Subject: Spray nozzle for our die casting spray heads

We build the spray heads that reach between the open halves of a pressure die after each shot. We need a new nozzle for them. It sprays water-based release agent, atomised by air, then blows air alone to dry the die. We need 3,000 a year.

The nozzle bolts to our existing manifold bar. Seen from the front, with the 3 mm locating pin 33 mm to the left of the M8 bolt, the bar has three 3 mm outlets. From the bolt axis they lie as follows: control air 21.5 mm left and 21.25 mm down; liquid 31 mm left and 11 mm down; spray air 26.5 mm left and 2 mm up. Each nozzle has 50 mm of room along the bolt-to-pin line, 52 mm across it and 42 mm off the bar. The head moves fast, so keep each nozzle under 120 g.

Liquid comes at 2 to 4 bar and spray air at 4 to 7 bar. Control air switches the liquid; it is 7 bar at most and can sag to 4.8 bar. We test at 10 bar. Spray must start and stop within 0.2 s, and nothing may drip on the die.

The setter works from the front. He needs to aim each spray at least 12 degrees in any direction, and a 30 N knock on the tip mustn't shift it. He also sets the quantity by hand, from nothing to at least 1 l/min at 4 bar, fine enough to trim by a tenth of full flow. The setting must then stay locked.

The nozzle is wet all day and can reach 100 °C. It makes a shot a minute round the clock, and we overhaul once a year with hand tools.

Our own machining shop will make it. It has three-axis mills and bar lathes, but no casting or moulding dies.

# The design

## What the bar supplies and the spray demands

Three fluids enter one face and two leave at the tip. Liquid must be metered, switched and atomised; spray air only has to reach the tip, so it needs no valve here. Four cases set the sizes:

- The valve opens on 4.8 bar of control air against 4 bar of liquid.
- It closes with no help from liquid pressure.
- The aimed spout holds 30 N at its tip.
- Every cavity stands the 10 bar test.

## Fitting valve, metering and aim on one face

| Choice | Taken | Alternative | Why the alternative loses |
|---|---|---|---|
| Valve position | lying in the body, low beside the liquid well | upright under the spout | 22 mm of valve bore plus 27 mm from well floor to spout tip is 49 mm; the limit is 42 |
| Metering | before the valve | after the valve | the open piston would feel the full 4 bar: 53 N, plus 23 N of spring and 6 N of friction, against 64 N of control air |
| Aim | clamped ball | hinged spout | a hinge aims in one plane, and the pin and outlets stop the body from turning for the other |
| Ball clamp | plate with one screw | ring nut round the ball | outside the 20.2 mm air-seal gland it would be about 26 mm across; its 13 mm radius would hit the locknut, whose corner is 12.6 mm from the ball's axis |
| Body metal | aluminium | brass | 18 cm³ of body would weigh over 150 g in brass, against 50 g |

The body is 38 × 30 × 20 mm, with a 10 mm thick ear for the M8 bolt. A 3.1 mm hole fits over the pin. The three inlets have O-rings in recesses in the underside.

## Opening against the back pressure

The piston has a 13 mm head and a 6.5 mm valve end, and moves 3 mm. At 4.8 bar, control air gives 0.48 N/mm² × 133 mm² = 64 N.

With the needle fully open, its 2.2 mm² gap and the 2.5 mm² jet share the pressure drop, and the jet holds back about two fifths. That puts 1.6 bar on the piston, or 21 N. Add 23 N of spring and an estimated 6 N of friction, and 50 N opposes 64 N. A 10 mm head would give 38 N against 42 N.

## Shutting without a drip

At rest an O-ring on the piston's small end seals in a 6.5 mm land. Opening pushes it into a chamber that widens as a 14 degree cone. Liquid then passes along three flats on the rod, whose remaining ribs run in the land. On the return, the cone leads the ring back in.

The spring still pushes with 16 N when shut, against an estimated 9 N of friction, as both rings now rub. Liquid pressure on the small end helps it.

After the ring seals, the head travels about another millimetre. The space in front of it grows by about 100 mm² × 1 mm = 100 mm³ and draws liquid back from the tip.

## Metering and holding the setting

A cone enters a 2 mm seat on an M6 × 0.5 thread. Five turns take it from shut to a stop pin, which lies in the needle's waist and keeps its O-ring in the bore. The steepest part of the range gives about a third of full flow per turn, so a tenth takes about 0.3 turn of the knurled knob. A locknut jams the thread against the body.

## Air and liquid through a ball that turns

The 16 mm ball sits on a narrow spherical seat round the liquid well. One O-ring seals the liquid at the seat; another seals the air under the clamp plate. Air enters between them, passes four 1 mm holes in the ball and flows round the jet tube. It meets the liquid in the spout's recess.

The tube's tail meets the well's wall at about 15.6 degrees. Up to there the air holes stay between the two rings, so aiming neither covers them nor joins air to liquid.

## Clamping with one screw

The plate is a lever. It stands on the body's edge 4.4 mm behind the M4 screw, with the ball 14.8 mm in front. At 2 N m the screw pulls about 2 / (0.2 × 0.004) = 2,500 N, and the ball gets 4.4/19.2 of it, 570 N.

With friction of 0.1, the plate's 20 degree cone turns that into 570 / (sin 20° + 0.1 cos 20°) = 1,310 N on the ball. At a mean lever of 5.7 mm, the cone alone holds 0.75 N m. The knock is 30 N × 15.5 mm = 0.47 N m. The air ring takes some of the 570 N, but the ball's lower seat adds friction of its own.

Bending at the plate's screw hole is 570 N × 14.8 mm / 54 mm³ = 156 MPa, against a yield of 276 MPa.

## Pieces and processes

At 3,000 a year without dies, bar stock and cutting suit every metal piece we make except the spring.

| Piece | Material | Process | What it asks of the shape |
|---|---|---|---|
| Body | aluminium 6061-T6, anodised | milled from three sides, cross drilled in a jig | straight drillings from outside, then plugged; round inside corners |
| Clamp plate, end cover | aluminium 6061-T6, anodised | milled in two set-ups each | sealing faces all on one side |
| Ball nozzle | brass C360 | turned, cross drilled | a radius at the neck |
| Jet tube | brass C360 | turned | tapered tail to start the press fit |
| Piston | brass C360 | turned, flats milled | chamfers that spare the rings |
| Flow needle | brass C360 | turned, threaded, knurled | cone and stem cut in one chucking |
| Locknut | brass C360 | hexagon bar, turned and tapped | chamfers on both faces |
| Return spring | stainless steel 304 | coiled, ends ground | 1 mm wire, 11.5 mm outside |

Bought parts are two M4 socket screws with lock washers, the 2 × 20 stop pin, two 3 mm balls as plugs, and nine FKM O-rings. Nitrile would be near its limit at 100 °C.

The cover needs only one screw because its O-ring seals radially on the spigot. A slight bend of the cover doesn't open that joint.

## Order of assembly

1. Press the plugs into the anodised body and stake them.
2. Screw in the needle with its nut and ring, then slide in the stop pin from the cover face.
3. Insert the spring, the piston with its two rings, then the cover with its ring and screw. The cover also shuts in the stop pin.
4. Press the jet tube into the ball. Lay in the seat ring, the ball and the air ring, then fit the clamp plate and its screw.
5. Fit the three port rings.

## Check against the brief

| Target | Verdict |
|---|---|
| 3,000 a year, no dies | met: cut from bar, coiled or bought |
| 50 × 52 × 42 mm | met: 43 × 46 × 37 mm, with screw heads, needle fully open and spout at full tilt |
| Bolt, pin and three outlets | met: from the bolt hole, the pin hole is 33 mm left; control air 21.5 left, 21.25 down; liquid 31 left, 11 down; spray air 26.5 left, 2 up |
| Under 120 g | met: about 100 g |
| Opens at 4.8 bar of control air | met by calculation: 64 N against 50 N; friction to be tested |
| 10 bar test | to be tested; the cover bends at about 100 MPa |
| On and off within 0.2 s | to be tested; the piston sweeps only 0.4 ml |
| No drip | to be tested |
| Agent atomised by air | to be tested, also with liquid at 2 bar and air at 7 bar |
| Air alone for drying | met: spray air bypasses the valve |
| Aim 12 degrees any way | met: about 15.6 |
| 30 N at the tip | met by calculation: 0.75 against 0.47 N m; to be tested |
| At least 1 l/min at 4 bar | to be tested; about 1.6 estimated |
| Trim by a tenth, then lock | met: about 0.3 turn, and a locknut |
| Wet, 100 °C | to be tested with the release agent |
| A year between overhauls | to be tested: about 525,000 strokes |
| Hand tools, set from the front | to be tested: 3 mm key, the knob, and a 10 mm spanner with little room at the locknut |

The weak spots are these:

- The valve ring leaves its land at every shot, so it wears.
- A single ring parts control air from liquid, with no vent to show a leak. This stays open: the ring must prove tight over a year's strokes before release, or a second ring and a vent must be added.
- If the needle is shut before control air acts, the trapped liquid reaches about (93 − 16) N / 33 mm² = 23 bar. That is above the test pressure, though only in small bores. A plug that gave way could hit the setter, so before release the plug and the needle's ring must hold in a 10 bar test of the control air with the needle shut and these bores full: (133 − 16) N / 33 mm² = 35 bar, half as much again as in use.
- The body is only 0.6 mm thick at the lip round the cover ring, and again between that ring's recess and the control-air inlet.
- The locknut's corners pass 0.9 mm from the clamp plate, so the spanner must come from the side away from it. It must still be tried on a nut that locks with a flat facing the plate, where the jaws have least room.

design.py (build123d, millimetres) builds the pieces and their assembly, and ends with product, the parts list, where each made piece names the folder of its shop programs. Its other words: bodies: what moves as one, the first standing still; joins: how the copies of a body hold; joints: a tree, each at 0 in the pose drawn; after: joints that move first; holds_by: the pair that keeps a setting, or hand, or load; stops: copies that meet at the end of a range; springs: their two ends; order: each copy with the way it comes from, and how far; show: about six seconds of the product at work; stands: false if it is held, hung or bolted down; mounted: what a wall, door or bench holds; comes_out: pulls right out; part_of: the larger machine; yearly: how many are made in a year; spec: the ratings, loads, sizes and flows of such a product; turn: leaves its place by turning.

FILE: design.py
"""Release agent spray nozzle for die casting: pilot-operated shut-off valve, flow needle and swivelling atomiser."""

from math import atan, cos, degrees, pi, radians, sin, sqrt, tan

from build123d import *


# Body: x = 0 is its right flank, y = 0 its cover face, z = 0 its mounting face
LENGTH, WIDTH, HEIGHT = 38, 30, 20
NECK_W, NECK_L = 25, 6.5
CORNER_R, BLEND_R, FRONT_R, EDGE, FINE_EDGE = 7.5, 5, 0.8, 0.3, 0.2
EAR_OUT, EAR_W, EAR_T, EAR_R = 13, 20.5, 10, 7.5
EAR_X, EAR_Y, EAR_HOLE = 7, 25, 8.5  # clearance for the spray head's ISO 4762 M8 bolt
DOWEL_X, DOWEL_HOLE, DOWEL_DEPTH = -26, 3.1, 5  # slips over the manifold's 3 mm ISO 2338 pin, which keeps the inlets in line
DRILL_POINT, REAM_STOCK = 118, 0.2
LEAD_IN, LEAD_ANGLE = 0.4, 30  # cones at the mouths of bores
LEAD_SLOPE = tan(radians(LEAD_ANGLE))

# Screws: ISO 4762 M4 on DIN 7980 washers, tightened to 2 N m
SCREW_D, SCREW_PITCH, SCREW_HOLE = 4, 0.7, 4.5
HEAD_D, HEAD_H, KEY_AF, KEY_DEPTH = 7, 4, 3, 2.2
COVER_SCREW_L, COVER_TAP_DEPTH, CLAMP_SCREW_L, CLAMP_TAP_DEPTH = 12, 10, 16, 11.5  # tapped three pitches past each tip
CORE_BEYOND = 1.1
WASHER_D, WASHER_BORE, WASHER_T, WASHER_SPLIT = 7, 4.1, 1.2, 0.25
CLAMP_SCREW_X, CLAMP_SCREW_Y = -25.3, 31
COVER_SCREW_X, COVER_SCREW_Z = -20.5, 5

# Metric FKM O-rings, 70 Shore A, bore x cord
DRIVE_RING, VALVE_RING, COVER_RING = (10, 1.5), (3.7, 1.5), (13.5, 1)
SEAT_RING, AIR_RING, NEEDLE_RING, PORT_RING = (9, 1.5), (15.5, 2), (3.2, 1), (4, 1)
GROOVE_W = {1: 1.4, 1.5: 2}  # by cord
GROOVE_DEPTH = {1: 0.85, 1.5: 1.3, 2: 1.65}  # the gap that squeezes each cord
PLAY, PRESS = 0.05, 0.03  # running and press fits, on the shaft

# Ball nozzle, about the ball's centre
BALL_D, BALL_INSET, BALL_Z = 16, 11, HEIGHT + 1
BALL_X, BALL_Y = -BALL_INSET, LENGTH - BALL_INSET
SPOUT_D, SPOUT_TOP, SPOUT_BLEND = 8.5, 15.5, 0.8
MOUTH_D, MOUTH_DEPTH, GALLERY_D = 6, 7.5, 4
GALLERY_FLOOR, BALL_FOOT = -3.5, -7.8
AIM, SWIVEL = 5, 15  # the spout's lean as set, and its range each way
# The air holes meter the air. From stop to stop their mouths sweep 45 to 84 degrees from the pocket's foot:
# past the seat ring, which bears to 43, and short of the air ring, which bears from 85
AIR_HOLES, AIR_HOLE_D, AIR_HOLE_ANGLE, AIR_HOLE_DEPTH = 4, 1, 64.5, 6.5

# Jet tube, about the ball's centre. Its tapered tail leads it into the ball, and stops the swivel on the wall
# of the well, 2.6 below the rim; the slackened ball lifts by 0.9
JET_D, JET_BORE, JET_TIP, JET_TAIL = 3, 1.8, 7, -10.3
TAPER_L, TAPER_ANGLE, COLLAR_D, COLLAR_H = 0.9, 15, 3.8, 1

# Ball pocket. The ball is clamped on a spherical seat round the well, which is also the seat ring's inner wall
POCKET_D, POCKET_FLOOR = 16.6, 15
SEAT_GROOVE_W, SEAT_GROOVE_FLOOR = 1.6, 13.75
WELL_D, WELL_FLOOR = 8, 9.8

# Clamp plate: a lever. The ball holds its nose up, so it stands on the body's rear edge, 4.4 behind the screw,
# and the ball takes over a fifth of the screw's force
PLATE_T, PLATE_GAP = 5.5, 0.2  # the gap at the ball, which leaves the lever room to draw down
PLATE_FRONT, PLATE_SLANT, PLATE_NOSE_R = 13.5, 28, 4
OPENING_D = 14
SOCKET_Z, SOCKET_ANGLE = BALL_Z - HEIGHT - PLATE_GAP, 20  # the ball's centre and the cone that bears on it
GLAND_D, GLAND_LEG = 20.2, 2.8  # the 45 degree gland that presses the air ring on ball and body
SCREW_PLACE = Vector(CLAMP_SCREW_X - BALL_X, CLAMP_SCREW_Y - BALL_Y)
HEEL = Vector(CORNER_R - WIDTH - BALL_X, BALL_INSET - CORNER_R).dot(SCREW_PLACE.normalized()) + CORNER_R - EDGE
PLATE_SLOPE = PLATE_GAP / HEEL
CLAMP_WASHER_Z = HEIGHT + PLATE_T + (HEEL - SCREW_PLACE.length + WASHER_D / 2) * PLATE_SLOPE

# End cover
COVER_T, COVER_INSET = 3, 0.3
SPIGOT_L, SPIGOT_PLAY = 2.5, 0.1

# Valve bore along y: diameter and depth of each step
VALVE_X, VALVE_Z, STROKE = -9, 8.5, 3
COVER_RING_D, COVER_RING_DEPTH = 15.3, 1.4
COVER_LEAD_L, COVER_LEAD_ANGLE = 0.6, 20  # ISO 3601-2 lead-in for the cover ring, its edges rounded by tumbling
COVER_MOUTH_D = COVER_RING_D + 2 * COVER_LEAD_L * tan(radians(COVER_LEAD_ANGLE))
CYLINDER_D, CYLINDER_DEPTH = 13, 15.2
ENTRY_D, ENTRY_DEPTH = CYLINDER_D + 2 * LEAD_IN, 3.5  # the pilot inlet opens here, where the drive ring passes free
SPRING_BORE, SPRING_DEPTH = 11.8, 16
LAND_D, LAND_LEAD_IN, LAND_DEPTH = 6.5, 0.3, 18  # the valve ring shuts here, and the travel after that sucks the drip back
INLET_ANGLE, INLET_DEPTH = 14, 22  # the inlet chamber is one long cone that leads the ring back into the land
INLET_D = LAND_D + 2 * (INLET_DEPTH - LAND_DEPTH) * tan(radians(INLET_ANGLE))

# Piston, from its rear face. Its rod stays guided in the land, and the liquid passes along three flats
BOSS_D, BOSS_L, HEAD_END = 6, 0.5, 4.3
DRIVE_GROOVE = (BOSS_L + HEAD_END) / 2
SPRING_SEAT_D, SPRING_SEAT_L = 9.3, 1
PISTON_L, SPOOL_D, SPOOL_L = INLET_DEPTH - SPIGOT_L - STROKE, 6.3, 3.2
VALVE_GROOVE = PISTON_L - SPOOL_L / 2
THROAT_D, THROAT_L = 5.9, 0.45  # the vee behind the spool that lets the liquid into the flats
FLATS, FLAT_R, FLAT_L = 3, 2.2, 5

# Return spring, round the rod: 16 N with the valve shut and 23 N open, against 9 N of ring friction
SPRING_D, SPRING_WIRE, SPRING_COILS, SPRING_FREE = 11.5, 1, 3, 15.5
SPRING_FITTED = SPRING_DEPTH - SPIGOT_L - HEAD_END

# Flow needle and locknut
NEEDLE_X, NEEDLE_Y = -24, 14
KNOB_D, KNOB_H, KNOB_EDGE, KNURL_TEETH, KNURL_DEPTH = 10.5, 7, 0.4, 36, 0.3
NUT_AF, NUT_H, NUT_TURNED = 10, 5, 4
NEEDLE_D, NEEDLE_PITCH = 6, 0.5  # M6 x 0.5
NEEDLE_TURNS, NEEDLE_SET = 5, 3  # turns from shut to the stop pin, and as set
NEEDLE_CORE, NEEDLE_CORE_DEPTH, NEEDLE_TAP_DEPTH = NEEDLE_D - NEEDLE_PITCH, 9.5, 8.7
STEM_BORE, STEM_BORE_END = 5, 3.7
SEAT_D, SEAT_Z = 2, 3
CONE_ANGLE, CONE_TIP, CONE_TOP = 10, -2.5, 2.1  # heights from the cone's seat line
STEM_GROOVE, WAIST_START, THREAD_START, KNOB_START = 3.6, 5.1, 9.8, 24.5
WAIST_D, RELIEF_D, RELIEF_W = 3, 5.2, 1.4

# Stop pin, ISO 2338, shut in by the end cover. It lies in the needle's waist and stops it with its ring still in the bore
PIN_D, PIN_L, PIN_PLAY = 2, 20, 0.1
PIN_MOUTH = Plane((NEEDLE_X + (WAIST_D + PIN_D) / 2 + PIN_PLAY, 0, SEAT_Z + WAIST_START + NEEDLE_TURNS * NEEDLE_PITCH + PIN_D / 2),
                  z_dir=(0, -1, 0))

# Passages; the three inlets meet the holes of the spray head's manifold
PORT_RECESS_D, PORT_RECESS_DEPTH = 5.9, 0.75
PILOT_PORT, LIQUID_PORT, AIR_PORT = (VALVE_X - 5.5, 3.75), (NEEDLE_X, NEEDLE_Y), (BALL_X - 8.5, BALL_Y)
PORTS = (PILOT_PORT, LIQUID_PORT, AIR_PORT)
PILOT_D, AIR_D = 1.5, 3
PILOT_INLET = (PILOT_PORT[0], ENTRY_DEPTH - PILOT_D / 2, PILOT_D, 6)  # x, y, diameter, depth
AIR_INLET = (*AIR_PORT, AIR_D, 17)
SUPPLY_D, SUPPLY_Z, SUPPLY_ANGLE, SUPPLY_ENTRY, SUPPLY_DEPTH = 2, 4.5, 26, 6.1, 23  # past the needle to the inlet chamber
SUPPLY_WAY = Vector(cos(radians(SUPPLY_ANGLE)), sin(radians(SUPPLY_ANGLE)), 0)
SUPPLY_MOUTH = Plane(Vector(NEEDLE_X, NEEDLE_Y, SUPPLY_Z) - SUPPLY_WAY * SUPPLY_ENTRY, z_dir=-SUPPLY_WAY)
OUTLET_D, OUTLET_X, OUTLET_Z, OUTLET_DEPTH = 2.5, -15.1, 10.5, 25  # through the well to the cylinder
OUTLET_MOUTH = Plane((OUTLET_X, LENGTH, OUTLET_Z), z_dir=(0, 1, 0))
DRILLINGS = ((SUPPLY_MOUTH, SUPPLY_D, SUPPLY_DEPTH), (OUTLET_MOUTH, OUTLET_D, OUTLET_DEPTH))
PLUG_D, PLUG_SEAT_D, PLUG_SUNK = 3, 2.95, 1.6
STAKE_D, STAKE_DEPTH = 3.7, 0.4  # the ring punch that closes each mouth over its plug
BULGE = WIDTH - NECK_W

# Pressures in bar. The liquid passes the needle before the valve, so the open piston feels only what the jet holds back:
# two fifths of the supply with the needle at its stop. The least pilot's 64 N meet 21 N of that, the spring and 6 N of friction
AIR_BAR, LIQUID_BAR, LEAST_PILOT_BAR, JET_SHARE = 7, 4, 4.8, 0.4

ON_BASE = (Align.CENTER, Align.CENTER, Align.MIN)


def rounded(corners):
    """An outline through corners (x, y, radius)."""
    with BuildSketch() as outline:
        Polygon(*[corner[:2] for corner in corners], align=None)
        for x, y, radius in corners:
            if radius:
                fillet(outline.vertices().sort_by_distance((x, y, 0))[0], radius)
    return outline.sketch


def turned(profile):
    """A solid of revolution about z, through points (radius, z)."""
    with BuildPart() as solid:
        with BuildSketch(Plane.XZ):
            Polygon(*profile, align=None)
        revolve(axis=Axis.Z)
    return solid.part


def point_length(d):
    return d / 2 / tan(radians(DRILL_POINT / 2))


def drilled(d, depth):
    """A blind hole down from z = 0, with the drill's point."""
    return turned([(0, 0), (0, -depth - point_length(d)), (d / 2, -depth), (d / 2, 0)])


def groove(bore, ring, middle, play=PLAY):
    """Profile points of an O-ring groove in a piece that slides in this bore."""
    rim, floor, half = (bore - play) / 2, bore / 2 - GROOVE_DEPTH[ring[1]], GROOVE_W[ring[1]] / 2
    return [(rim, middle - half), (floor, middle - half), (floor, middle + half), (rim, middle + half)]


def lead_in(bore, z, size=LEAD_IN):
    """Profile points of the cone at the mouth of a bore that runs down from z."""
    return [(bore / 2 + size, z), (bore / 2, z - size / LEAD_SLOPE)]


def block_outline():
    return rounded([(0, 0, FRONT_R), (0, LENGTH, CORNER_R), (-WIDTH, LENGTH, CORNER_R), (-WIDTH, NECK_L + BULGE, BLEND_R),
                    (-NECK_W, NECK_L, BLEND_R), (-NECK_W, 0, FRONT_R)])


def foot_outline():
    front, back = EAR_Y - EAR_W / 2, EAR_Y + EAR_W / 2
    with BuildSketch() as foot:
        add(block_outline())
        add(rounded([(-CORNER_R, front, 0), (EAR_OUT, front, EAR_R), (EAR_OUT, back, EAR_R), (-CORNER_R, back, 0)]))
        fillet([foot.vertices().sort_by_distance((0, y, 0))[0] for y in (front, back)], BLEND_R)
    return foot.sketch


def plate_outline():
    left = BALL_INSET - WIDTH
    rise = (WIDTH - PLATE_FRONT) * tan(radians(PLATE_SLANT))
    return rounded([(BALL_INSET, -BALL_INSET, CORNER_R), (BALL_INSET, BALL_INSET, CORNER_R), (left, BALL_INSET, CORNER_R),
                    (left, rise - BALL_INSET, PLATE_NOSE_R), (BALL_INSET - PLATE_FRONT, -BALL_INSET, 0)])


def socket_height(d):
    """Height above the plate's underside at which its cone, tangent to the ball, is d across."""
    angle = radians(SOCKET_ANGLE)
    return SOCKET_Z + (BALL_D - d * cos(angle)) / 2 / sin(angle)


def gland_height(d):
    """Height above the plate's underside at which the air ring's gland is d across."""
    return (BALL_D - d) / 2 + GLAND_LEG - PLATE_GAP


def plug_seat_depth(d):
    """Depth of the seat in which a plug bottoms on the edge of its drilling, d across."""
    return PLUG_SUNK + sqrt(PLUG_D ** 2 - d ** 2) / 2 - point_length(PLUG_SEAT_D - d)


def staked_lip():
    """The metal that the ring punch drives over a plug, down from z = 0."""
    with BuildPart() as lip:
        with Locations((0, 0, -PLUG_SUNK)):
            Cylinder(STAKE_D / 2, PLUG_SUNK - STAKE_DEPTH, align=ON_BASE)
            Sphere(PLUG_D / 2, mode=Mode.SUBTRACT)
    return lip.part


def make_body(staked=True):
    front = Plane((VALVE_X, 0, VALVE_Z), z_dir=(0, -1, 0))
    screw_holes = ((Plane((CLAMP_SCREW_X, CLAMP_SCREW_Y, HEIGHT)), CLAMP_TAP_DEPTH),
                   (Plane((COVER_SCREW_X, 0, COVER_SCREW_Z), z_dir=(0, -1, 0)), COVER_TAP_DEPTH))
    with BuildPart() as body:
        for outline, height, edge in ((foot_outline(), EAR_T, FINE_EDGE), (block_outline(), HEIGHT, EDGE)):
            extrude(outline, height, dir=(0, 0, 1))
            chamfer(body.edges().group_by(Axis.Z)[-1], edge)
        with Locations((EAR_X, EAR_Y, EAR_T)):
            CounterSinkHole(EAR_HOLE / 2, EAR_HOLE / 2 + FINE_EDGE, counter_sink_angle=90)
        # Ball pocket, well, seat and its ring's groove
        for d, floor in ((POCKET_D, POCKET_FLOOR), (WELL_D, WELL_FLOOR)):
            with Locations((BALL_X, BALL_Y, floor)):
                Cylinder(d / 2, HEIGHT, align=ON_BASE, mode=Mode.SUBTRACT)
        with Locations((BALL_X, BALL_Y, BALL_Z)):
            Sphere(BALL_D / 2, mode=Mode.SUBTRACT)
        with BuildSketch(Plane((BALL_X, BALL_Y, SEAT_GROOVE_FLOOR))):
            Circle(SEAT_RING[0] / 2 + SEAT_GROOVE_W)
            Circle(SEAT_RING[0] / 2, mode=Mode.SUBTRACT)
        extrude(amount=HEIGHT, mode=Mode.SUBTRACT)
        # Valve bore
        with Locations(front):
            for d, depth in ((COVER_RING_D, COVER_RING_DEPTH), (ENTRY_D, ENTRY_DEPTH), (SPRING_BORE, SPRING_DEPTH)):
                Hole(d / 2, depth)
            add(turned([(0, 0), (COVER_MOUTH_D / 2, 0), (COVER_RING_D / 2, -COVER_LEAD_L), (0, -COVER_LEAD_L)]), mode=Mode.SUBTRACT)
            add(turned([(0, -ENTRY_DEPTH), *lead_in(CYLINDER_D, -ENTRY_DEPTH), (CYLINDER_D / 2, -CYLINDER_DEPTH), (0, -CYLINDER_DEPTH)]),
                mode=Mode.SUBTRACT)
            add(turned([(0, -SPRING_DEPTH), *lead_in(LAND_D, -SPRING_DEPTH, LAND_LEAD_IN), (LAND_D / 2, -LAND_DEPTH),
                        (INLET_D / 2, -INLET_DEPTH), (0, -INLET_DEPTH)]), mode=Mode.SUBTRACT)
        # Needle bore, its seat over the liquid inlet, and the stop pin's hole
        with Locations((NEEDLE_X, NEEDLE_Y, HEIGHT)):
            Hole(NEEDLE_D / 2, NEEDLE_TAP_DEPTH)
            Hole(NEEDLE_CORE / 2, NEEDLE_CORE_DEPTH)
            add(turned([(0, -NEEDLE_CORE_DEPTH), *lead_in(STEM_BORE, -NEEDLE_CORE_DEPTH, (NEEDLE_CORE - STEM_BORE) / 2),
                        (STEM_BORE / 2, STEM_BORE_END - HEIGHT), (0, STEM_BORE_END - HEIGHT)]), mode=Mode.SUBTRACT)
            Hole((STEM_BORE - REAM_STOCK) / 2, HEIGHT - SEAT_Z)
            Hole(SEAT_D / 2)
        with Locations(PIN_MOUTH):
            add(drilled(PIN_D + PIN_PLAY, PIN_L + 2 * PIN_PLAY), mode=Mode.SUBTRACT)
        # Underside: seal recesses, air inlets and dowel hole
        with Locations(*PORTS):
            Cylinder(PORT_RECESS_D / 2, PORT_RECESS_DEPTH, align=ON_BASE, mode=Mode.SUBTRACT)
        for x, y, d, depth in (PILOT_INLET, AIR_INLET, (DOWEL_X, EAR_Y, DOWEL_HOLE, DOWEL_DEPTH)):
            with Locations(Plane((x, y, 0), z_dir=(0, 0, -1))):
                add(drilled(d, depth), mode=Mode.SUBTRACT)
        # Plugged drillings
        for mouth, d, depth in DRILLINGS:
            with Locations(mouth):
                add(drilled(d, depth), mode=Mode.SUBTRACT)
                add(drilled(PLUG_SEAT_D, plug_seat_depth(d)), mode=Mode.SUBTRACT)
                if staked:
                    Hole(STAKE_D / 2, STAKE_DEPTH)
                    add(staked_lip())
        for mouth, depth in screw_holes:
            with Locations(mouth):
                Hole(SCREW_D / 2, depth)
                add(drilled(SCREW_D - SCREW_PITCH, depth + CORE_BEYOND), mode=Mode.SUBTRACT)
    return body.part


def make_clamp_plate():
    with BuildPart() as plate:
        extrude(plate_outline(), PLATE_T, dir=(0, 0, 1))
        Hole(OPENING_D / 2)
        chamfer(plate.faces().sort_by(Axis.Z)[-1].inner_wires()[0].edges(), FINE_EDGE)
        chamfer(plate.faces().sort_by(Axis.Z)[-1].outer_wire().edges(), EDGE)
        # The cone that bears on the ball, and the air ring's gland
        for height, wide in ((socket_height, POCKET_D), (gland_height, GLAND_D)):
            add(turned([(0, 0), (wide / 2, 0), *[(d / 2, height(d)) for d in (wide, OPENING_D)], (0, height(OPENING_D))]), mode=Mode.SUBTRACT)
        with Locations(SCREW_PLACE):
            Hole(SCREW_HOLE / 2)
    return plate.part


def make_end_cover():
    with BuildPart() as cover:
        with BuildSketch(Plane.XZ):
            with Locations((-NECK_W / 2 - VALVE_X, HEIGHT / 2 - VALVE_Z)):
                Rectangle(NECK_W - 2 * COVER_INSET, HEIGHT - 2 * COVER_INSET)
            with Locations((COVER_SCREW_X - VALVE_X, COVER_SCREW_Z - VALVE_Z)):
                Circle(SCREW_HOLE / 2, mode=Mode.SUBTRACT)
        extrude(amount=COVER_T)
        chamfer(cover.faces().sort_by(Axis.Y)[0].outer_wire().edges(), EDGE)
        chamfer(cover.faces().sort_by(Axis.Y)[-1].outer_wire().edges(), FINE_EDGE)
        # The spigot locates the cover, seals in the cover ring and stops the piston
        with BuildSketch(Plane.XZ):
            Circle((ENTRY_D - SPIGOT_PLAY) / 2)
        extrude(amount=-SPIGOT_L)
        chamfer(cover.edges().group_by(Axis.Y)[-1], EDGE)
    return cover.part


def make_ball_nozzle():
    with BuildPart() as nozzle:
        with BuildSketch(Plane.XZ) as section:
            Circle(BALL_D / 2)
            Rectangle(SPOUT_D, SPOUT_TOP, align=(Align.CENTER, Align.MIN))
            split(bisect_by=Plane.YZ)
            fillet(section.vertices().sort_by_distance((SPOUT_D / 2, BALL_D / 2, 0))[0], SPOUT_BLEND)
        revolve(axis=Axis.Z)
        split(bisect_by=Plane.XY.offset(BALL_FOOT))
        with Locations((0, 0, SPOUT_TOP)):
            add(drilled(MOUTH_D, MOUTH_DEPTH), mode=Mode.SUBTRACT)
            Hole(GALLERY_D / 2, SPOUT_TOP - GALLERY_FLOOR)
            Hole(JET_D / 2)
        chamfer(nozzle.edges().group_by(Axis.Z)[-1], EDGE)
        with Locations(*air_hole_mouths()):
            Hole(AIR_HOLE_D / 2, AIR_HOLE_DEPTH)
    return nozzle.part


def air_hole_mouths():
    return [Rot(Z=45 + 360 / AIR_HOLES * k) * Rot(Y=180 - AIR_HOLE_ANGLE) * Pos(Z=BALL_D / 2) for k in range(AIR_HOLES)]


def make_jet_tube():
    with BuildPart() as tube:
        for d, start, end in ((JET_D + PRESS, JET_TAIL, GALLERY_FLOOR), (COLLAR_D, GALLERY_FLOOR, GALLERY_FLOOR + COLLAR_H),
                              (JET_D, GALLERY_FLOOR + COLLAR_H, JET_TIP)):
            with Locations((0, 0, start)):
                Cylinder(d / 2, end - start, align=ON_BASE)
        chamfer(tube.edges().group_by(Axis.Z)[-1], FINE_EDGE)
        tail = tube.faces().sort_by(Axis.Z)[0]
        chamfer(tail.edges(), TAPER_L * tan(radians(TAPER_ANGLE)), TAPER_L, reference=tail)
        Hole(JET_BORE / 2)
    return tube.part


def make_piston():
    head, rod, seat, spool = (CYLINDER_D - PLAY) / 2, (LAND_D - PLAY) / 2, SPRING_SEAT_D / 2, SPOOL_D / 2
    seat_end, spool_start = HEAD_END + SPRING_SEAT_L, PISTON_L - SPOOL_L
    with BuildPart() as piston:
        add(turned([(0, 0), (BOSS_D / 2, 0), (BOSS_D / 2, BOSS_L), (head, BOSS_L), *groove(CYLINDER_D, DRIVE_RING, DRIVE_GROOVE),
                    (head, HEAD_END), (seat, HEAD_END), (seat, seat_end), (rod, seat_end), (rod, spool_start - THROAT_L),
                    (THROAT_D / 2, spool_start), (spool, spool_start + THROAT_L), *groove(LAND_D, VALVE_RING, VALVE_GROOVE, LAND_D - SPOOL_D),
                    (spool, PISTON_L), (0, PISTON_L)]))
        rims = piston.edges().filter_by(GeomType.CIRCLE)
        chamfer([rims.filter_by_position(Axis.Z, z - 0.01, z + 0.01).sort_by(SortBy.RADIUS)[-1]
                 for z in (0, BOSS_L, HEAD_END, seat_end, PISTON_L)], FINE_EDGE)
        with BuildSketch(Plane.XY.offset(spool_start)):
            with PolarLocations(FLAT_R, FLATS):
                Rectangle(LAND_D, LAND_D, align=(Align.MIN, Align.CENTER))
        extrude(amount=-FLAT_L, mode=Mode.SUBTRACT)
    return piston.part


def cone_radius(z):
    return SEAT_D / 2 + z * tan(radians(CONE_ANGLE))


def make_flow_needle():
    stem, thread, knob, top = (STEM_BORE - PLAY) / 2, NEEDLE_D / 2, KNOB_D / 2, KNOB_START + KNOB_H
    with BuildPart() as needle:
        add(turned([(0, CONE_TIP), (cone_radius(CONE_TIP), CONE_TIP), (cone_radius(CONE_TOP), CONE_TOP),
                    (stem - FINE_EDGE, CONE_TOP), (stem, CONE_TOP + FINE_EDGE), *groove(STEM_BORE, NEEDLE_RING, STEM_GROOVE),
                    (stem, WAIST_START), (WAIST_D / 2, WAIST_START), (WAIST_D / 2, THREAD_START),
                    (stem, THREAD_START), (thread, THREAD_START + thread - stem), (thread, KNOB_START - RELIEF_W),
                    (RELIEF_D / 2, KNOB_START - RELIEF_W), (RELIEF_D / 2, KNOB_START), (knob - KNOB_EDGE, KNOB_START),
                    (knob, KNOB_START + KNOB_EDGE), (knob, top - KNOB_EDGE), (knob - KNOB_EDGE, top), (0, top)]))
        # Straight knurl
        with BuildSketch(Plane.XY.offset(KNOB_START)):
            with PolarLocations(knob, KNURL_TEETH):
                RegularPolygon(KNURL_DEPTH, 4)
        extrude(amount=KNOB_H, mode=Mode.SUBTRACT)
    return needle.part


def make_locknut():
    corner = NUT_AF / 2 / cos(radians(30))
    drop = (corner - NUT_AF / 2) * tan(radians(30))
    with BuildPart() as nut:
        with BuildSketch():
            RegularPolygon(corner, 6)
        extrude(amount=NUT_H)
        add(turned([(NEEDLE_D / 2, 0), (NUT_AF / 2, 0), (corner, drop), (corner, NUT_H - drop), (NUT_AF / 2, NUT_H),
                    (NEEDLE_D / 2, NUT_H)]), mode=Mode.INTERSECT)
    return nut.part


def make_return_spring():
    with BuildPart() as spring:
        Cylinder(SPRING_D / 2, SPRING_FITTED, align=ON_BASE)
        Hole(SPRING_D / 2 - SPRING_WIRE)
    return spring.part


def make_screw(length):
    with BuildPart() as screw:
        Cylinder(HEAD_D / 2, HEAD_H, align=ON_BASE)
        fillet(screw.edges().group_by(Axis.Z)[-1], HEAD_H / 8)
        with Locations((0, 0, -length)):
            Cylinder(SCREW_D / 2, length, align=ON_BASE)
        chamfer(screw.edges().group_by(Axis.Z)[0], SCREW_PITCH / 2)
        with BuildSketch(Plane.XY.offset(HEAD_H)):
            RegularPolygon(KEY_AF / 2, 6, major_radius=False)
        extrude(amount=-KEY_DEPTH, mode=Mode.SUBTRACT)
        with Locations((0, 0, HEAD_H)):
            CounterSinkHole(KEY_AF / 4, KEY_AF * 0.7, KEY_DEPTH, 120)
    return screw.part


def make_lock_washer():
    with BuildPart() as washer:
        Cylinder(WASHER_D / 2, WASHER_T, align=ON_BASE)
        Hole(WASHER_BORE / 2)
        with Locations(Location((WASHER_D / 2, 0, WASHER_T / 2), (30, 0, 0))):
            Box(WASHER_D / 2, WASHER_SPLIT, 4 * WASHER_T, mode=Mode.SUBTRACT)
    return washer.part


def make_stop_pin():
    with BuildPart() as pin:
        Cylinder(PIN_D / 2, PIN_L, align=ON_BASE)
        chamfer(pin.edges().filter_by(GeomType.CIRCLE), FINE_EDGE)
    return pin.part


def make_plug():
    with BuildPart() as plug:
        Sphere(PLUG_D / 2)
    return plug.part


def make_o_ring(bore, cord):
    with BuildPart() as ring:
        Torus((bore + cord) / 2, cord / 2)
    return ring.part


def on_valve(y):
    return Location((VALVE_X, y, VALVE_Z), (-90, 0, 0))


def on_needle(z):
    return Pos(NEEDLE_X, NEEDLE_Y, SEAT_Z + NEEDLE_SET * NEEDLE_PITCH + z)


def on_cover_screw(out):
    return Location((COVER_SCREW_X, -COVER_T - out, COVER_SCREW_Z), (90, 0, 0))


AIMED = Location((BALL_X, BALL_Y, BALL_Z), (-AIM, 0, 0))
TIPPED = Location((BALL_X, BALL_Y, BALL_Z), SCREW_PLACE.cross(Vector(0, 0, -1)), degrees(atan(PLATE_SLOPE))) * Pos(Z=-SOCKET_Z)

if __name__ == "__main__":
    washer, plug, port_ring = make_lock_washer(), make_plug(), make_o_ring(*PORT_RING)
    assembly = Compound(children=[
        Location() * make_body(),  # Body-1
        *[Location(mouth.offset(-PLUG_SUNK)) * plug for mouth, _, _ in DRILLINGS],  # Plug
        on_valve(SPIGOT_L + HEAD_END) * make_return_spring(),  # Return spring-1
        on_valve(SPIGOT_L) * make_piston(),  # Piston-1
        on_valve(SPIGOT_L + DRIVE_GROOVE) * make_o_ring(*DRIVE_RING),  # Drive ring-1
        on_valve(SPIGOT_L + VALVE_GROOVE) * make_o_ring(*VALVE_RING),  # Valve ring-1
        on_valve(COVER_RING_DEPTH / 2) * make_o_ring(*COVER_RING),  # Cover ring-1
        Pos(VALVE_X, 0, VALVE_Z) * make_end_cover(),  # End cover-1
        on_cover_screw(0) * Rot(Z=-90) * washer,  # Lock washer-1
        on_cover_screw(WASHER_T) * make_screw(COVER_SCREW_L),  # Screw-1
        on_needle(0) * make_flow_needle(),  # Flow needle-1
        on_needle(STEM_GROOVE) * make_o_ring(*NEEDLE_RING),  # Needle ring-1
        Location(PIN_MOUTH.offset(-PIN_L - PIN_PLAY)) * make_stop_pin(),  # Stop pin-1
        Location((NEEDLE_X, NEEDLE_Y, HEIGHT), (0, 0, NUT_TURNED)) * make_locknut(),  # Locknut-1
        Pos(BALL_X, BALL_Y, SEAT_GROOVE_FLOOR + GROOVE_DEPTH[SEAT_RING[1]] / 2) * make_o_ring(*SEAT_RING),  # Seat ring-1
        Pos(BALL_X, BALL_Y, HEIGHT + GROOVE_DEPTH[AIR_RING[1]] / 2) * make_o_ring(*AIR_RING),  # Air ring-1
        AIMED * make_ball_nozzle(),  # Ball nozzle-1
        AIMED * make_jet_tube(),  # Jet tube-1
        TIPPED * make_clamp_plate(),  # Clamp plate-1
        Location((CLAMP_SCREW_X, CLAMP_SCREW_Y, CLAMP_WASHER_Z), (0, 0, 90)) * washer,  # Lock washer-2
        Pos(CLAMP_SCREW_X, CLAMP_SCREW_Y, CLAMP_WASHER_Z + WASHER_T) * make_screw(CLAMP_SCREW_L),  # Clamp screw-1
        *[Pos(x, y, PORT_RING[1] / 2) * port_ring for x, y in PORTS],  # Port ring
    ])


def o_ring(size):
    return {"bought": "ORING {}x{}".format(*size), "material": "rubber FKM", "finish": "black rubber"}


def screw(length):
    return {"bought": f"ISO4762 M{SCREW_D}x{length}", "material": "stainless steel 304", "finish": "stainless steel"}


def made(folder, material, finish, **more):
    return {"folder": folder, "material": material, "finish": finish, **more}


def needle_thread(male, start, end):
    return {"male": male, "d": NEEDLE_D, "pitch": NEEDLE_PITCH, "from": start, "to": end}


ANODISED = ("aluminium 6061-T6", "#c81e96 anodised aluminium")
BRASS = ("brass C360", "brass")
UP, DOWN, FRONT = [0, 0, 1], [0, 0, -1], [0, -1, 0]
SPOUT_WAY = Vector(0, sin(radians(AIM)), cos(radians(AIM)))
BALL_CENTRE = Vector(BALL_X, BALL_Y, BALL_Z)
SHUT, FULL = -360 * NEEDLE_SET, 360 * (NEEDLE_TURNS - NEEDLE_SET)
SLACK = 180 - SHUT
NUT_RUN = 360 * (NEEDLE_SET + (SEAT_Z + KNOB_START - HEIGHT - NUT_H) / NEEDLE_PITCH)
PILOT_NEWTONS, LIQUID_NEWTONS = (round(bar / 10 * pi * CYLINDER_D ** 2 / 4) for bar in (LEAST_PILOT_BAR, JET_SHARE * LIQUID_BAR))
JET_MOUTH = BALL_CENTRE + SPOUT_WAY * (SPOUT_TOP - 1)

product = {
    "name": "Die casting release agent spray nozzle",
    "yearly": 3000,
    "part_of": "die spray head",
    "stands": False,
    "mounted": ["Body-1"],
    "pieces": {
        "Body": made("body", *ANODISED, set=True,
                     threads=[needle_thread(False, [NEEDLE_X, NEEDLE_Y, HEIGHT], [NEEDLE_X, NEEDLE_Y, HEIGHT - NEEDLE_TAP_DEPTH])]),
        "Clamp plate": made("clamp_plate", *ANODISED),
        "End cover": made("end_cover", *ANODISED),
        "Ball nozzle": made("ball_nozzle", *BRASS),
        "Jet tube": made("jet_tube", *BRASS),
        "Piston": made("piston", *BRASS),
        "Flow needle": made("flow_needle", *BRASS, threads=[needle_thread(True, [0, 0, THREAD_START], [0, 0, KNOB_START - RELIEF_W])]),
        "Locknut": made("locknut", *BRASS, threads=[needle_thread(False, [0, 0, 0], [0, 0, NUT_H])]),
        "Return spring": made("return_spring", "stainless steel 304", "stainless steel"),
        "Screw": screw(COVER_SCREW_L),
        "Clamp screw": screw(CLAMP_SCREW_L),
        "Stop pin": {"bought": f"ISO2338 {PIN_D}x{PIN_L}", "material": "stainless steel 304", "finish": "stainless steel"},
        "Lock washer": {"bought": "spring lock washer M4, DIN 7980, square section, 4.1 x 7 x 1.2", "material": "stainless spring steel 301",
                        "finish": "blackened steel", "grams": 0.2},
        "Plug": {"bought": f"BALL {PLUG_D}", "material": "stainless steel 316", "finish": "stainless steel"},
        "Drive ring": o_ring(DRIVE_RING),
        "Valve ring": o_ring(VALVE_RING),
        "Cover ring": o_ring(COVER_RING),
        "Needle ring": o_ring(NEEDLE_RING),
        "Seat ring": o_ring(SEAT_RING),
        "Air ring": o_ring(AIR_RING),
        "Port ring": o_ring(PORT_RING),
    },
    "bodies": {
        "frame": ["Body-1"],  # with the clamp plate, which lifts a little when its screw is slackened
        "piston": ["Piston-1", "Drive ring-1", "Valve ring-1"],
        "needle": ["Flow needle-1", "Needle ring-1"],
        "nut": ["Locknut-1"],
        "ball": ["Ball nozzle-1", "Jet tube-1"],
        "clamp screw": ["Clamp screw-1"],
    },
    "joins": [
        *[["Body-1", f"Plug-{n}", "stake"] for n in (1, 2)],
        ["Jet tube-1", "Ball nozzle-1", "press"],
        *[[f"Port ring-{n}", "Body-1", "press"] for n in (1, 2, 3)],  # a light squeeze and grease hold them until the manifold does
    ],
    "joints": [
        {"name": "valve", "type": "slide", "on": "frame", "moves": "piston", "at": [VALVE_X, SPIGOT_L, VALVE_Z], "axis": [0, 1, 0],
         "range": [0, STROKE], "holds_by": "load"},
        {"name": "lock", "type": "screw", "on": "needle", "moves": "nut", "at": [NEEDLE_X, NEEDLE_Y, HEIGHT], "axis": UP,
         "pitch": NEEDLE_PITCH, "range": [0, NUT_RUN]},
        {"name": "flow", "type": "screw", "on": "frame", "moves": "needle", "at": [NEEDLE_X, NEEDLE_Y, HEIGHT], "axis": UP,
         "pitch": NEEDLE_PITCH, "range": [SHUT, FULL], "after": {"lock": SLACK}, "holds_by": ["Locknut-1", "Body-1"]},
        # The clamp screw is lifted the last of the way out, once off its thread
        {"name": "clamp", "type": "screw", "on": "frame", "moves": "clamp screw", "at": [CLAMP_SCREW_X, CLAMP_SCREW_Y, HEIGHT], "axis": UP,
         "pitch": SCREW_PITCH, "range": [0, 360 * CLAMP_SCREW_L / SCREW_PITCH], "comes_out": True},
        # The spout's range is a cone about the upright, so tilt and lean don't reach their ends together
        {"name": "aim", "type": "ball", "on": "frame", "moves": "ball", "at": BALL_CENTRE, "axis": UP,
         "range": {"tilt": [-SWIVEL, SWIVEL], "lean": [-SWIVEL - AIM, SWIVEL - AIM], "turn": [-180, 180]},
         "after": {"clamp": 180}, "holds_by": ["Clamp plate-1", "Ball nozzle-1"]},
    ],
    "stops": [
        {"joint": "valve", "at": 0, "between": ["Piston-1", "End cover-1"]},
        {"joint": "valve", "at": STROKE, "between": ["Piston-1", "Body-1"]},
        {"joint": "flow", "at": SHUT, "between": ["Flow needle-1", "Body-1"]},
        {"joint": "flow", "at": FULL, "between": ["Flow needle-1", "Stop pin-1"]},
        {"joint": "clamp", "at": 0, "between": ["Clamp screw-1", "Lock washer-2"]},
        {"joint": "lock", "at": 0, "between": ["Locknut-1", "Body-1"]},
        {"joint": "lock", "at": NUT_RUN, "between": ["Locknut-1", "Flow needle-1"]},
    ],
    "springs": [{"copy": "Return spring-1", "from": ["piston", [VALVE_X, SPIGOT_L + HEAD_END, VALVE_Z]],
                 "to": ["frame", [VALVE_X, SPRING_DEPTH, VALVE_Z]]}],
    "order": [
        {"put": ["Body-1"]},
        {"put": ["Plug-1"], "from": SUPPLY_MOUTH.z_dir, "travel": 6},
        {"put": ["Plug-2"], "from": OUTLET_MOUTH.z_dir, "travel": 6},
        {"group": "needle", "steps": [{"put": ["Flow needle-1"]}, {"put": ["Locknut-1"], "from": DOWN, "travel": 26},
                                      {"put": ["Needle ring-1"], "from": DOWN, "travel": 9}]},
        {"put": ["@needle"], "from": UP, "travel": 22},
        {"put": ["Stop pin-1"], "from": FRONT, "travel": 24},
        {"put": ["Return spring-1"], "from": FRONT, "travel": 20},
        {"group": "piston", "steps": [{"put": ["Piston-1"]}, {"put": ["Drive ring-1"], "from": FRONT, "travel": 8},
                                      {"put": ["Valve ring-1"], "from": [0, 1, 0], "travel": 8}]},
        {"put": ["@piston"], "from": FRONT, "travel": 24},
        {"group": "cover", "steps": [{"put": ["End cover-1"]}, {"put": ["Cover ring-1"], "from": [0, 1, 0], "travel": 5}]},
        {"put": ["@cover"], "from": FRONT, "travel": 8},
        {"put": ["Lock washer-1"], "from": FRONT, "travel": 5},
        {"put": ["Screw-1"], "from": FRONT, "travel": 15},
        {"put": ["Seat ring-1"], "from": UP, "travel": 10},
        {"group": "ball", "steps": [{"put": ["Ball nozzle-1"]}, {"put": ["Jet tube-1"], "from": SPOUT_WAY, "travel": 28}]},
        {"put": ["@ball"], "from": UP, "travel": 14},
        {"put": ["Air ring-1"], "from": UP, "travel": 20},
        {"put": ["Clamp plate-1"], "from": UP, "travel": 20},
        {"put": ["Lock washer-2"], "from": UP, "travel": 15},
        {"put": ["Clamp screw-1"], "from": UP, "travel": 20},
        {"put": ["Port ring-1", "Port ring-2", "Port ring-3"], "from": DOWN, "travel": 4},
    ],
    "show": [
        {"move": {"clamp": 180}, "seconds": 0.4},
        {"move": {"aim.tilt": SWIVEL, "aim.lean": -AIM}, "seconds": 0.5},
        {"move": {"aim.tilt": 0, "aim.lean": -SWIVEL - AIM}, "seconds": 0.5},
        {"move": {"aim.tilt": -SWIVEL, "aim.lean": -AIM}, "seconds": 0.5},
        {"move": {"aim.tilt": 0, "aim.lean": 0}, "seconds": 0.4},
        {"move": {"clamp": 0, "lock": 180}, "seconds": 0.4},
        {"move": {"flow": SHUT, "lock": SLACK}, "seconds": 1.1},
        {"move": {"flow": 0, "lock": 180}, "seconds": 1.1},
        {"move": {"lock": 0}, "seconds": 0.4},
        {"move": {"valve": STROKE}, "seconds": 0.4},
        {"move": {"valve": 0}, "seconds": 0.4},
    ],
    "spec": {
        "size": [WIDTH + EAR_OUT, LENGTH + COVER_T + WASHER_T + HEAD_H, None],
        "grams": 100,
        "mates": [["Body-1", "bolt hole 8.5"], ["Body-1", "dowel hole 3.1"], ["Body-1", "manifold face with three inlets"]],
        "work": [{"drive": "valve", "by": "fluid", "out": "valve", "travel": STROKE, "newtons": LIQUID_NEWTONS, "rated": PILOT_NEWTONS}],
        "loads": [{"in": "Body-1", "bar": AIR_BAR}, {"on": "Ball nozzle-1", "newtons": 30, "way": [1, 0, 0], "at": JET_MOUTH}],
        "flows": [
            {"of": "water", "bar": LIQUID_BAR, "in": [*LIQUID_PORT, 1.5], "out": JET_MOUTH, "open": {"valve": STROKE, "flow": FULL},
             "shut": {"valve": 0}, "bore": 1.5},
            {"of": "air", "bar": AIR_BAR, "in": [*AIR_PORT, 1.5], "out": JET_MOUTH, "bore": AIR_HOLE_D},
            {"of": "air", "bar": AIR_BAR, "in": [*PILOT_INLET[:2], 1.5], "out": [VALVE_X, SPIGOT_L + BOSS_L / 2, VALVE_Z + 4.5], "bore": 1},
        ],
    },
}
